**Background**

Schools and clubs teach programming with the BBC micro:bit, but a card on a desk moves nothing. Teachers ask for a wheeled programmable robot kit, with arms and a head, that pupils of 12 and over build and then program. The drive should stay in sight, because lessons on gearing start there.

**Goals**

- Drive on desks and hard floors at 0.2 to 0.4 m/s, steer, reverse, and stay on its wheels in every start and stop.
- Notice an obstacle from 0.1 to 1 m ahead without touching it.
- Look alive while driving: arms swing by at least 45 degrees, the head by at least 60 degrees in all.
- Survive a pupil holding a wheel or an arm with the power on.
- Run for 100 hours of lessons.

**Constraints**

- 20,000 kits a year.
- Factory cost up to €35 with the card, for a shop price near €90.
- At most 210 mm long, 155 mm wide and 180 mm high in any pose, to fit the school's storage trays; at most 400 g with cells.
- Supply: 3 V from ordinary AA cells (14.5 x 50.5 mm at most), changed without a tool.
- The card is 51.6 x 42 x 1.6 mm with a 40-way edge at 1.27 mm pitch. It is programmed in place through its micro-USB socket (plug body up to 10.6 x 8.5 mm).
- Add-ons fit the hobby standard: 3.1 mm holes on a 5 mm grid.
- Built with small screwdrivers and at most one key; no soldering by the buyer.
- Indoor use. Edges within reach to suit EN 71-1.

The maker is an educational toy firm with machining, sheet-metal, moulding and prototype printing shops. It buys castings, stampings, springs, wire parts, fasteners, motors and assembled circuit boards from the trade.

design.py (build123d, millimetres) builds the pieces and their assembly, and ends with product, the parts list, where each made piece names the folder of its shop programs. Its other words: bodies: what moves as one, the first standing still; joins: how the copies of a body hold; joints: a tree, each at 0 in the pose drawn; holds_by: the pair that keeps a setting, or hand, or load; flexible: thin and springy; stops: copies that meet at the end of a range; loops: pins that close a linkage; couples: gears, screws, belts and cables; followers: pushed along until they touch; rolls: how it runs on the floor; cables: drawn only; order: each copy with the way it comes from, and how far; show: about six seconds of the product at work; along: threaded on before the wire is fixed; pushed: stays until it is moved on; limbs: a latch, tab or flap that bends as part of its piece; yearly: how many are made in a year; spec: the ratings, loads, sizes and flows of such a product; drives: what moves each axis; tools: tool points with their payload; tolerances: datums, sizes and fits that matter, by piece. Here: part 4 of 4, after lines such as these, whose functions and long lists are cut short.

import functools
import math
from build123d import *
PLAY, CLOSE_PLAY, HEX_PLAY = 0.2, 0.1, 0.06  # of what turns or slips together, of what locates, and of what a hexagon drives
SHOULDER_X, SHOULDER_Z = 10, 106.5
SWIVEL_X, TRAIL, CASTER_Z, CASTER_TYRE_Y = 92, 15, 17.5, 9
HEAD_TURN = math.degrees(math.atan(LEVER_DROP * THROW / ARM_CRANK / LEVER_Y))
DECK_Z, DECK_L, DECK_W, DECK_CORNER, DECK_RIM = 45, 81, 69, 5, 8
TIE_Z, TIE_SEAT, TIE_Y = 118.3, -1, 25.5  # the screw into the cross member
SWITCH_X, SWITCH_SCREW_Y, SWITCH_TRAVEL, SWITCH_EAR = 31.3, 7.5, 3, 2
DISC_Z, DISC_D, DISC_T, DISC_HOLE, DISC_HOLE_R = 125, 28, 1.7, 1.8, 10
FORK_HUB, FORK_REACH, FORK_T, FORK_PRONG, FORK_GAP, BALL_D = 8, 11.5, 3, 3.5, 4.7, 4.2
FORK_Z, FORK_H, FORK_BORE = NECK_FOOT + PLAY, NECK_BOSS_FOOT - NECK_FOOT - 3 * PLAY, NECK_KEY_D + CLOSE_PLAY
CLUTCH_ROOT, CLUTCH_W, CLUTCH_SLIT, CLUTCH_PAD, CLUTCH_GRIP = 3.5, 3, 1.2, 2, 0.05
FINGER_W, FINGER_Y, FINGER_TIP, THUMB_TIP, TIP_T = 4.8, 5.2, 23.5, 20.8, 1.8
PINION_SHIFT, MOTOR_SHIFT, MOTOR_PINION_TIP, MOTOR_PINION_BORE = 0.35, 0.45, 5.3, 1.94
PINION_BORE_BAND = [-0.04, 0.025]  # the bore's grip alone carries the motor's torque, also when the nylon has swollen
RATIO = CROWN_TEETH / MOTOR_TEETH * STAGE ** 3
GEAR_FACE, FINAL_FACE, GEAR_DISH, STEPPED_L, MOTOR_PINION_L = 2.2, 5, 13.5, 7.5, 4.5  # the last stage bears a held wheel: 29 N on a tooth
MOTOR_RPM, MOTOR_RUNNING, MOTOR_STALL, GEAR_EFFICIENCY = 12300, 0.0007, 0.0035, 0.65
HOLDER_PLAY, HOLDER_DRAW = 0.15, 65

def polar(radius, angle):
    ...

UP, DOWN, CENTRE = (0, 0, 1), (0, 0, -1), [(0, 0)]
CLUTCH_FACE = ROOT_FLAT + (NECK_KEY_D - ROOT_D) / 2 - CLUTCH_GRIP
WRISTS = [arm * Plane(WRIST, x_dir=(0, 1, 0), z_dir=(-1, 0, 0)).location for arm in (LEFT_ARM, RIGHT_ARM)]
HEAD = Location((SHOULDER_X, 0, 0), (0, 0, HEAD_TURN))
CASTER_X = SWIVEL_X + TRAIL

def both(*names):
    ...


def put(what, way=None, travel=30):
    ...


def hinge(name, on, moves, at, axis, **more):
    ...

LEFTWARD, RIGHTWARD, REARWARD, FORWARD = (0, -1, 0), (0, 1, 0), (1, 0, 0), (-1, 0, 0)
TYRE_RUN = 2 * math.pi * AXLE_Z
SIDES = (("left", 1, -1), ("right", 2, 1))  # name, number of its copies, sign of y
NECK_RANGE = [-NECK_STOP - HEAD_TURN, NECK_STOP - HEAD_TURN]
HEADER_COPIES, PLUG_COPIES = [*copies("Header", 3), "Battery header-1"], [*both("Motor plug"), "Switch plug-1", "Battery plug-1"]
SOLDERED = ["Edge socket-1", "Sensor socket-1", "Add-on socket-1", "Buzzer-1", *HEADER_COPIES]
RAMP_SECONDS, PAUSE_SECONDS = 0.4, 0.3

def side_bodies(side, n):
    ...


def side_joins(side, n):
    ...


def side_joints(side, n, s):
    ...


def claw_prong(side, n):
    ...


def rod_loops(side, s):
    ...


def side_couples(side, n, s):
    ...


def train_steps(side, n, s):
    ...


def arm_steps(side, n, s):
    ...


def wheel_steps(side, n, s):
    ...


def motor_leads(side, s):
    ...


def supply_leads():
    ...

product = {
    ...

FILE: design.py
    "bodies": {
        "chassis": ["Deck-1"],
        **{name: parts for side, n, _ in SIDES for name, parts in side_bodies(side, n).items()},
        "head": ["Neck-1", "Fork screw-1", "Head shell-1", "Face plate-1", "Head screw-1"],
        "fork": ["Neck fork-1"],
        "caster": ["Caster body-1", "Caster screw-1"],
        "caster wheels": ["Caster axle-1", *both("Caster wheel", "Caster tyre")],
        "switch lever": ["Switch lever-1"],
    },
    "joins": [
        *[join for side, n, _ in SIDES for join in side_joins(side, n)],
        ["Cell holder-1", "Deck-1", "snap"],
        ["Face plate-1", "Head shell-1", "press"],  # against play; the neck's post holds the face
        *[[name, "Drive board-1", "solder"] for name in SOLDERED],
        ["Sensor pins-1", "Sensor board-1", "solder"],
        *[[*pair, "press"] for pair in zip(PLUG_COPIES, HEADER_COPIES)],
        ["Sensor pins-1", "Sensor socket-1", "press"], ["Microcontroller-1", "Edge socket-1", "press"],
    ],
    "joints": [
        *[joint for side, n, s in SIDES for joint in side_joints(side, n, s)],
        hinge("neck", "chassis", "fork", (SHOULDER_X, 0, DISC_Z), UP, range=NECK_RANGE),
        hinge("neck clutch", "fork", "head", (SHOULDER_X, 0, FORK_Z), UP, range=NECK_RANGE, holds_by=["clutch pad", "Neck-1"]),
        hinge("caster swivel", "chassis", "caster", (SWIVEL_X, 0, DECK_Z), UP),
        hinge("caster wheels", "caster", "caster wheels", (CASTER_X, 0, CASTER_Z), LEFTWARD),
        {"name": "power", "type": "slide", "on": "chassis", "moves": "switch lever", "at": [SWITCH_X, 0, TIE_Z], "axis": [0, 1, 0], "range": [0, SWITCH_TRAVEL], "holds_by": ["Switch lever-1", "Switch body-1"]},
    ],
    "stops": [{"joint": joint, "at": end, "between": ["Neck-1", "Cross member-1"]} for joint in ("neck", "neck clutch") for end in NECK_RANGE],
    "couples": [couple for side, n, s in SIDES for couple in side_couples(side, n, s)],
    "loops": [loop for side, _, s in SIDES for loop in rod_loops(side, s)],
    "limbs": [{"name": "clutch pad", "of": "Neck fork-1", "box": [[-(CLUTCH_W + CLUTCH_SLIT) / 2, CLUTCH_FACE - PLAY, CLUTCH_ROOT], [(CLUTCH_W + CLUTCH_SLIT) / 2, FORK_HUB / 2, FORK_H]],
               "at": list((HEAD * Pos(0, (FORK_BORE + FORK_HUB) / 4, FORK_Z + CLUTCH_ROOT)).position), "axis": [*polar(-1, HEAD_TURN), 0], "range": [0, 5]},
              *[claw_prong(side, n) for side, n, _ in SIDES]],
    "followers": [{"joint": "neck", "between": ["Neck fork-1", "Neck lever-1"], "pushed": True}, {"joint": "clutch pad", "between": ["clutch pad", "Neck-1"], "toward": -1},
                  *[{"joint": f"{side} prong", "between": [f"{side} prong", f"{side.title()} arm-1"], "toward": -1} for side, _, _ in SIDES]],
    "drives": [{"joint": f"{side} wheel", "by": [f"Motor can-{n}", f"Motor rotor-{n}"], "rated": round(MOTOR_RUNNING * RATIO * GEAR_EFFICIENCY, 3),
                "peak": round(MOTOR_STALL * RATIO * GEAR_EFFICIENCY, 2), "speed": round(6 * MOTOR_RPM / RATIO), "brake": False} for side, n, _ in SIDES],
    "tools": [{"on": f"Claw-{n + 1}", "at": list((wrist * Pos(0, 0, THUMB_TIP)).position), "payload_kg": 0} for n, wrist in enumerate(WRISTS)],  # the claws are ornaments
    "rolls": {"along": list(FORWARD), "wheels": [["left wheel", "Drive tyre-1"], ["right wheel", "Drive tyre-2"], ["caster wheels", "Caster tyre-1"]]},
    # Battery rail: two AA cells, 3 V, about 0.8 A running. Red and black leads go to the battery plug; behind a resettable 1.6 A fuse,
    #   which guards against shorts, two red leads take the plus through the slide switch and back, to a FET that blocks reversed cells.
    #   The switch cuts motors and logic; a USB lead in the microcontroller still feeds the logic, never the motors.
    # Logic rail: 3.3 V, 0.1 A, stepped up on the drive board, for the microcontroller (edge socket), the drive board's small controller and the sensor (pin socket).
    # Motors: one DRV8212P bridge each (4 A, with dead time, short-circuit and heat cut-outs), fed from the battery rail; a red and a black
    #   lead to each from its plug. The peak torque, which the gears bear, is a stall at a full 3 V and 2.1 A; through the cells' and the
    #   circuit's resistance one stalled motor draws 1.3 A, and two draw 2.2 A. A small controller between microcontroller and bridges ramps both
    #   motors, reads each one's current on a shunt and cuts off a stall; a resettable fuse for each (holds 0.55 A, trips at 1.1 A) stands behind it.
    # Sensor: 3.3 V, trigger, echo and ground each take one of the four pins in the pin socket. There are no brakes, encoders or fans.
    # Buzzer: 70 mA from the battery rail, through a transistor that one output of the microcontroller pulses. The rear socket offers I2C and 3.3 V to add-ons.
    "cables": [*[cable for side, _, s in SIDES for cable in motor_leads(side, s)], *supply_leads()],
    "order": [
        put("Deck-1"),
        {"group": "gearbox", "steps": [put("Case middle-1"), *[step for side, n, s in SIDES for step in train_steps(side, n, s)], put("Motor band-1", REARWARD)]},
        put("@gearbox", DOWN, 40), put(both("Gearbox screw"), UP), put("Skirt-1", DOWN), put(both("Skirt screw"), UP),
        {"group": "caster", "steps": [put("Caster body-1"), put("Caster axle-1", LEFTWARD), *[step for side, n, s in SIDES for step in (
            {"group": f"{side} caster wheel", "steps": [put(f"Caster wheel-{n}"), put(f"Caster tyre-{n}", (0, s, 0))]}, put(f"@{side} caster wheel", (0, s, 0)))]]},
        put("@caster", DOWN), put("Caster screw-1", UP),
        *[arm_steps(side, n, s) for side, n, s in SIDES],
        {"group": "tray", "steps": [
            put("Tray-1"),
            {"group": "drive board", "steps": [put("Drive board-1"), put(SOLDERED, UP),
                                               put(["Microcontroller-1", "LED matrix-1", "Buttons-1", "USB socket-1", "Battery inlet-1"], REARWARD, 60)]},
            put("@drive board", UP), put("Cover-1", UP), put("Sensor bracket-1", DOWN), put(both("Cover screw"), DOWN), put("Corner screw-1", UP),
            {"group": "sensor", "steps": [put("Sensor board-1"), put("Sensor pins-1", REARWARD), *[put([f"Transducer-{n}", f"Transducer mesh-{n}"], FORWARD) for n in (1, 2)]]},
            put("@sensor", FORWARD), put(both("Sensor nut"), REARWARD), put(both("Sensor screw"), FORWARD)]},
        # The torso is built on the deck, from left to right. With the right wheel and side off and the plugs out, the tray draws out again
        put("@left side", LEFTWARD, 60), put(["Frame screw-1", "Frame screw-2"], DOWN), put("@tray", RIGHTWARD, 75),
        put(PLUG_COPIES, UP, 50),  # motors, switch and board are in their places and the chest is still open; the holder waits behind, on its leads
        put("Chest plate-1", RIGHTWARD, 70), put("@right side", RIGHTWARD), put(["Frame screw-3", "Frame screw-4"], DOWN), put("Tie screw-2", RIGHTWARD),
        *[step for side, n, s in SIDES for step in wheel_steps(side, n, s)],
        {"group": "head", "steps": [put("Head shell-1"), put("Face plate-1", (*polar(-1, HEAD_TURN), 0))]}, put("@head", UP), put("Head screw-1", UP),
        {"group": "battery", "steps": [put(["Cell holder-1", "Cell contacts-1"]), put(both("Cell"), UP)]},
        put("@battery", REARWARD, HOLDER_DRAW),  # the way the cells are changed, with no tool
    ],
    "show": [
        {"move": {"power": SWITCH_TRAVEL, "left wrist.turn": 30, "right wrist.turn": -30}, "light": True, "seconds": 0.8},
        {"move": {"roll": 1.85 * TYRE_RUN}, "seconds": 2.5, "steady": True},
        {"move": {"roll": 2 * TYRE_RUN}, "seconds": RAMP_SECONDS},
        {"move": {"roll": 2 * TYRE_RUN}, "seconds": PAUSE_SECONDS},
        {"move": {"roll": 1.75 * TYRE_RUN, "caster swivel": 180}, "seconds": 0.8},
        {"move": {"roll": TYRE_RUN}, "seconds": 1.6, "steady": True},
    ],
    "tolerances": {"Motor pinion": {"features": [{"at": [0, 0, MOTOR_PINION_L / 2], "d": MOTOR_PINION_BORE, "size": PINION_BORE_BAND}]}},
    "spec": {"size": [185, 138, 156], "grams": 300, "volts": 3},
}
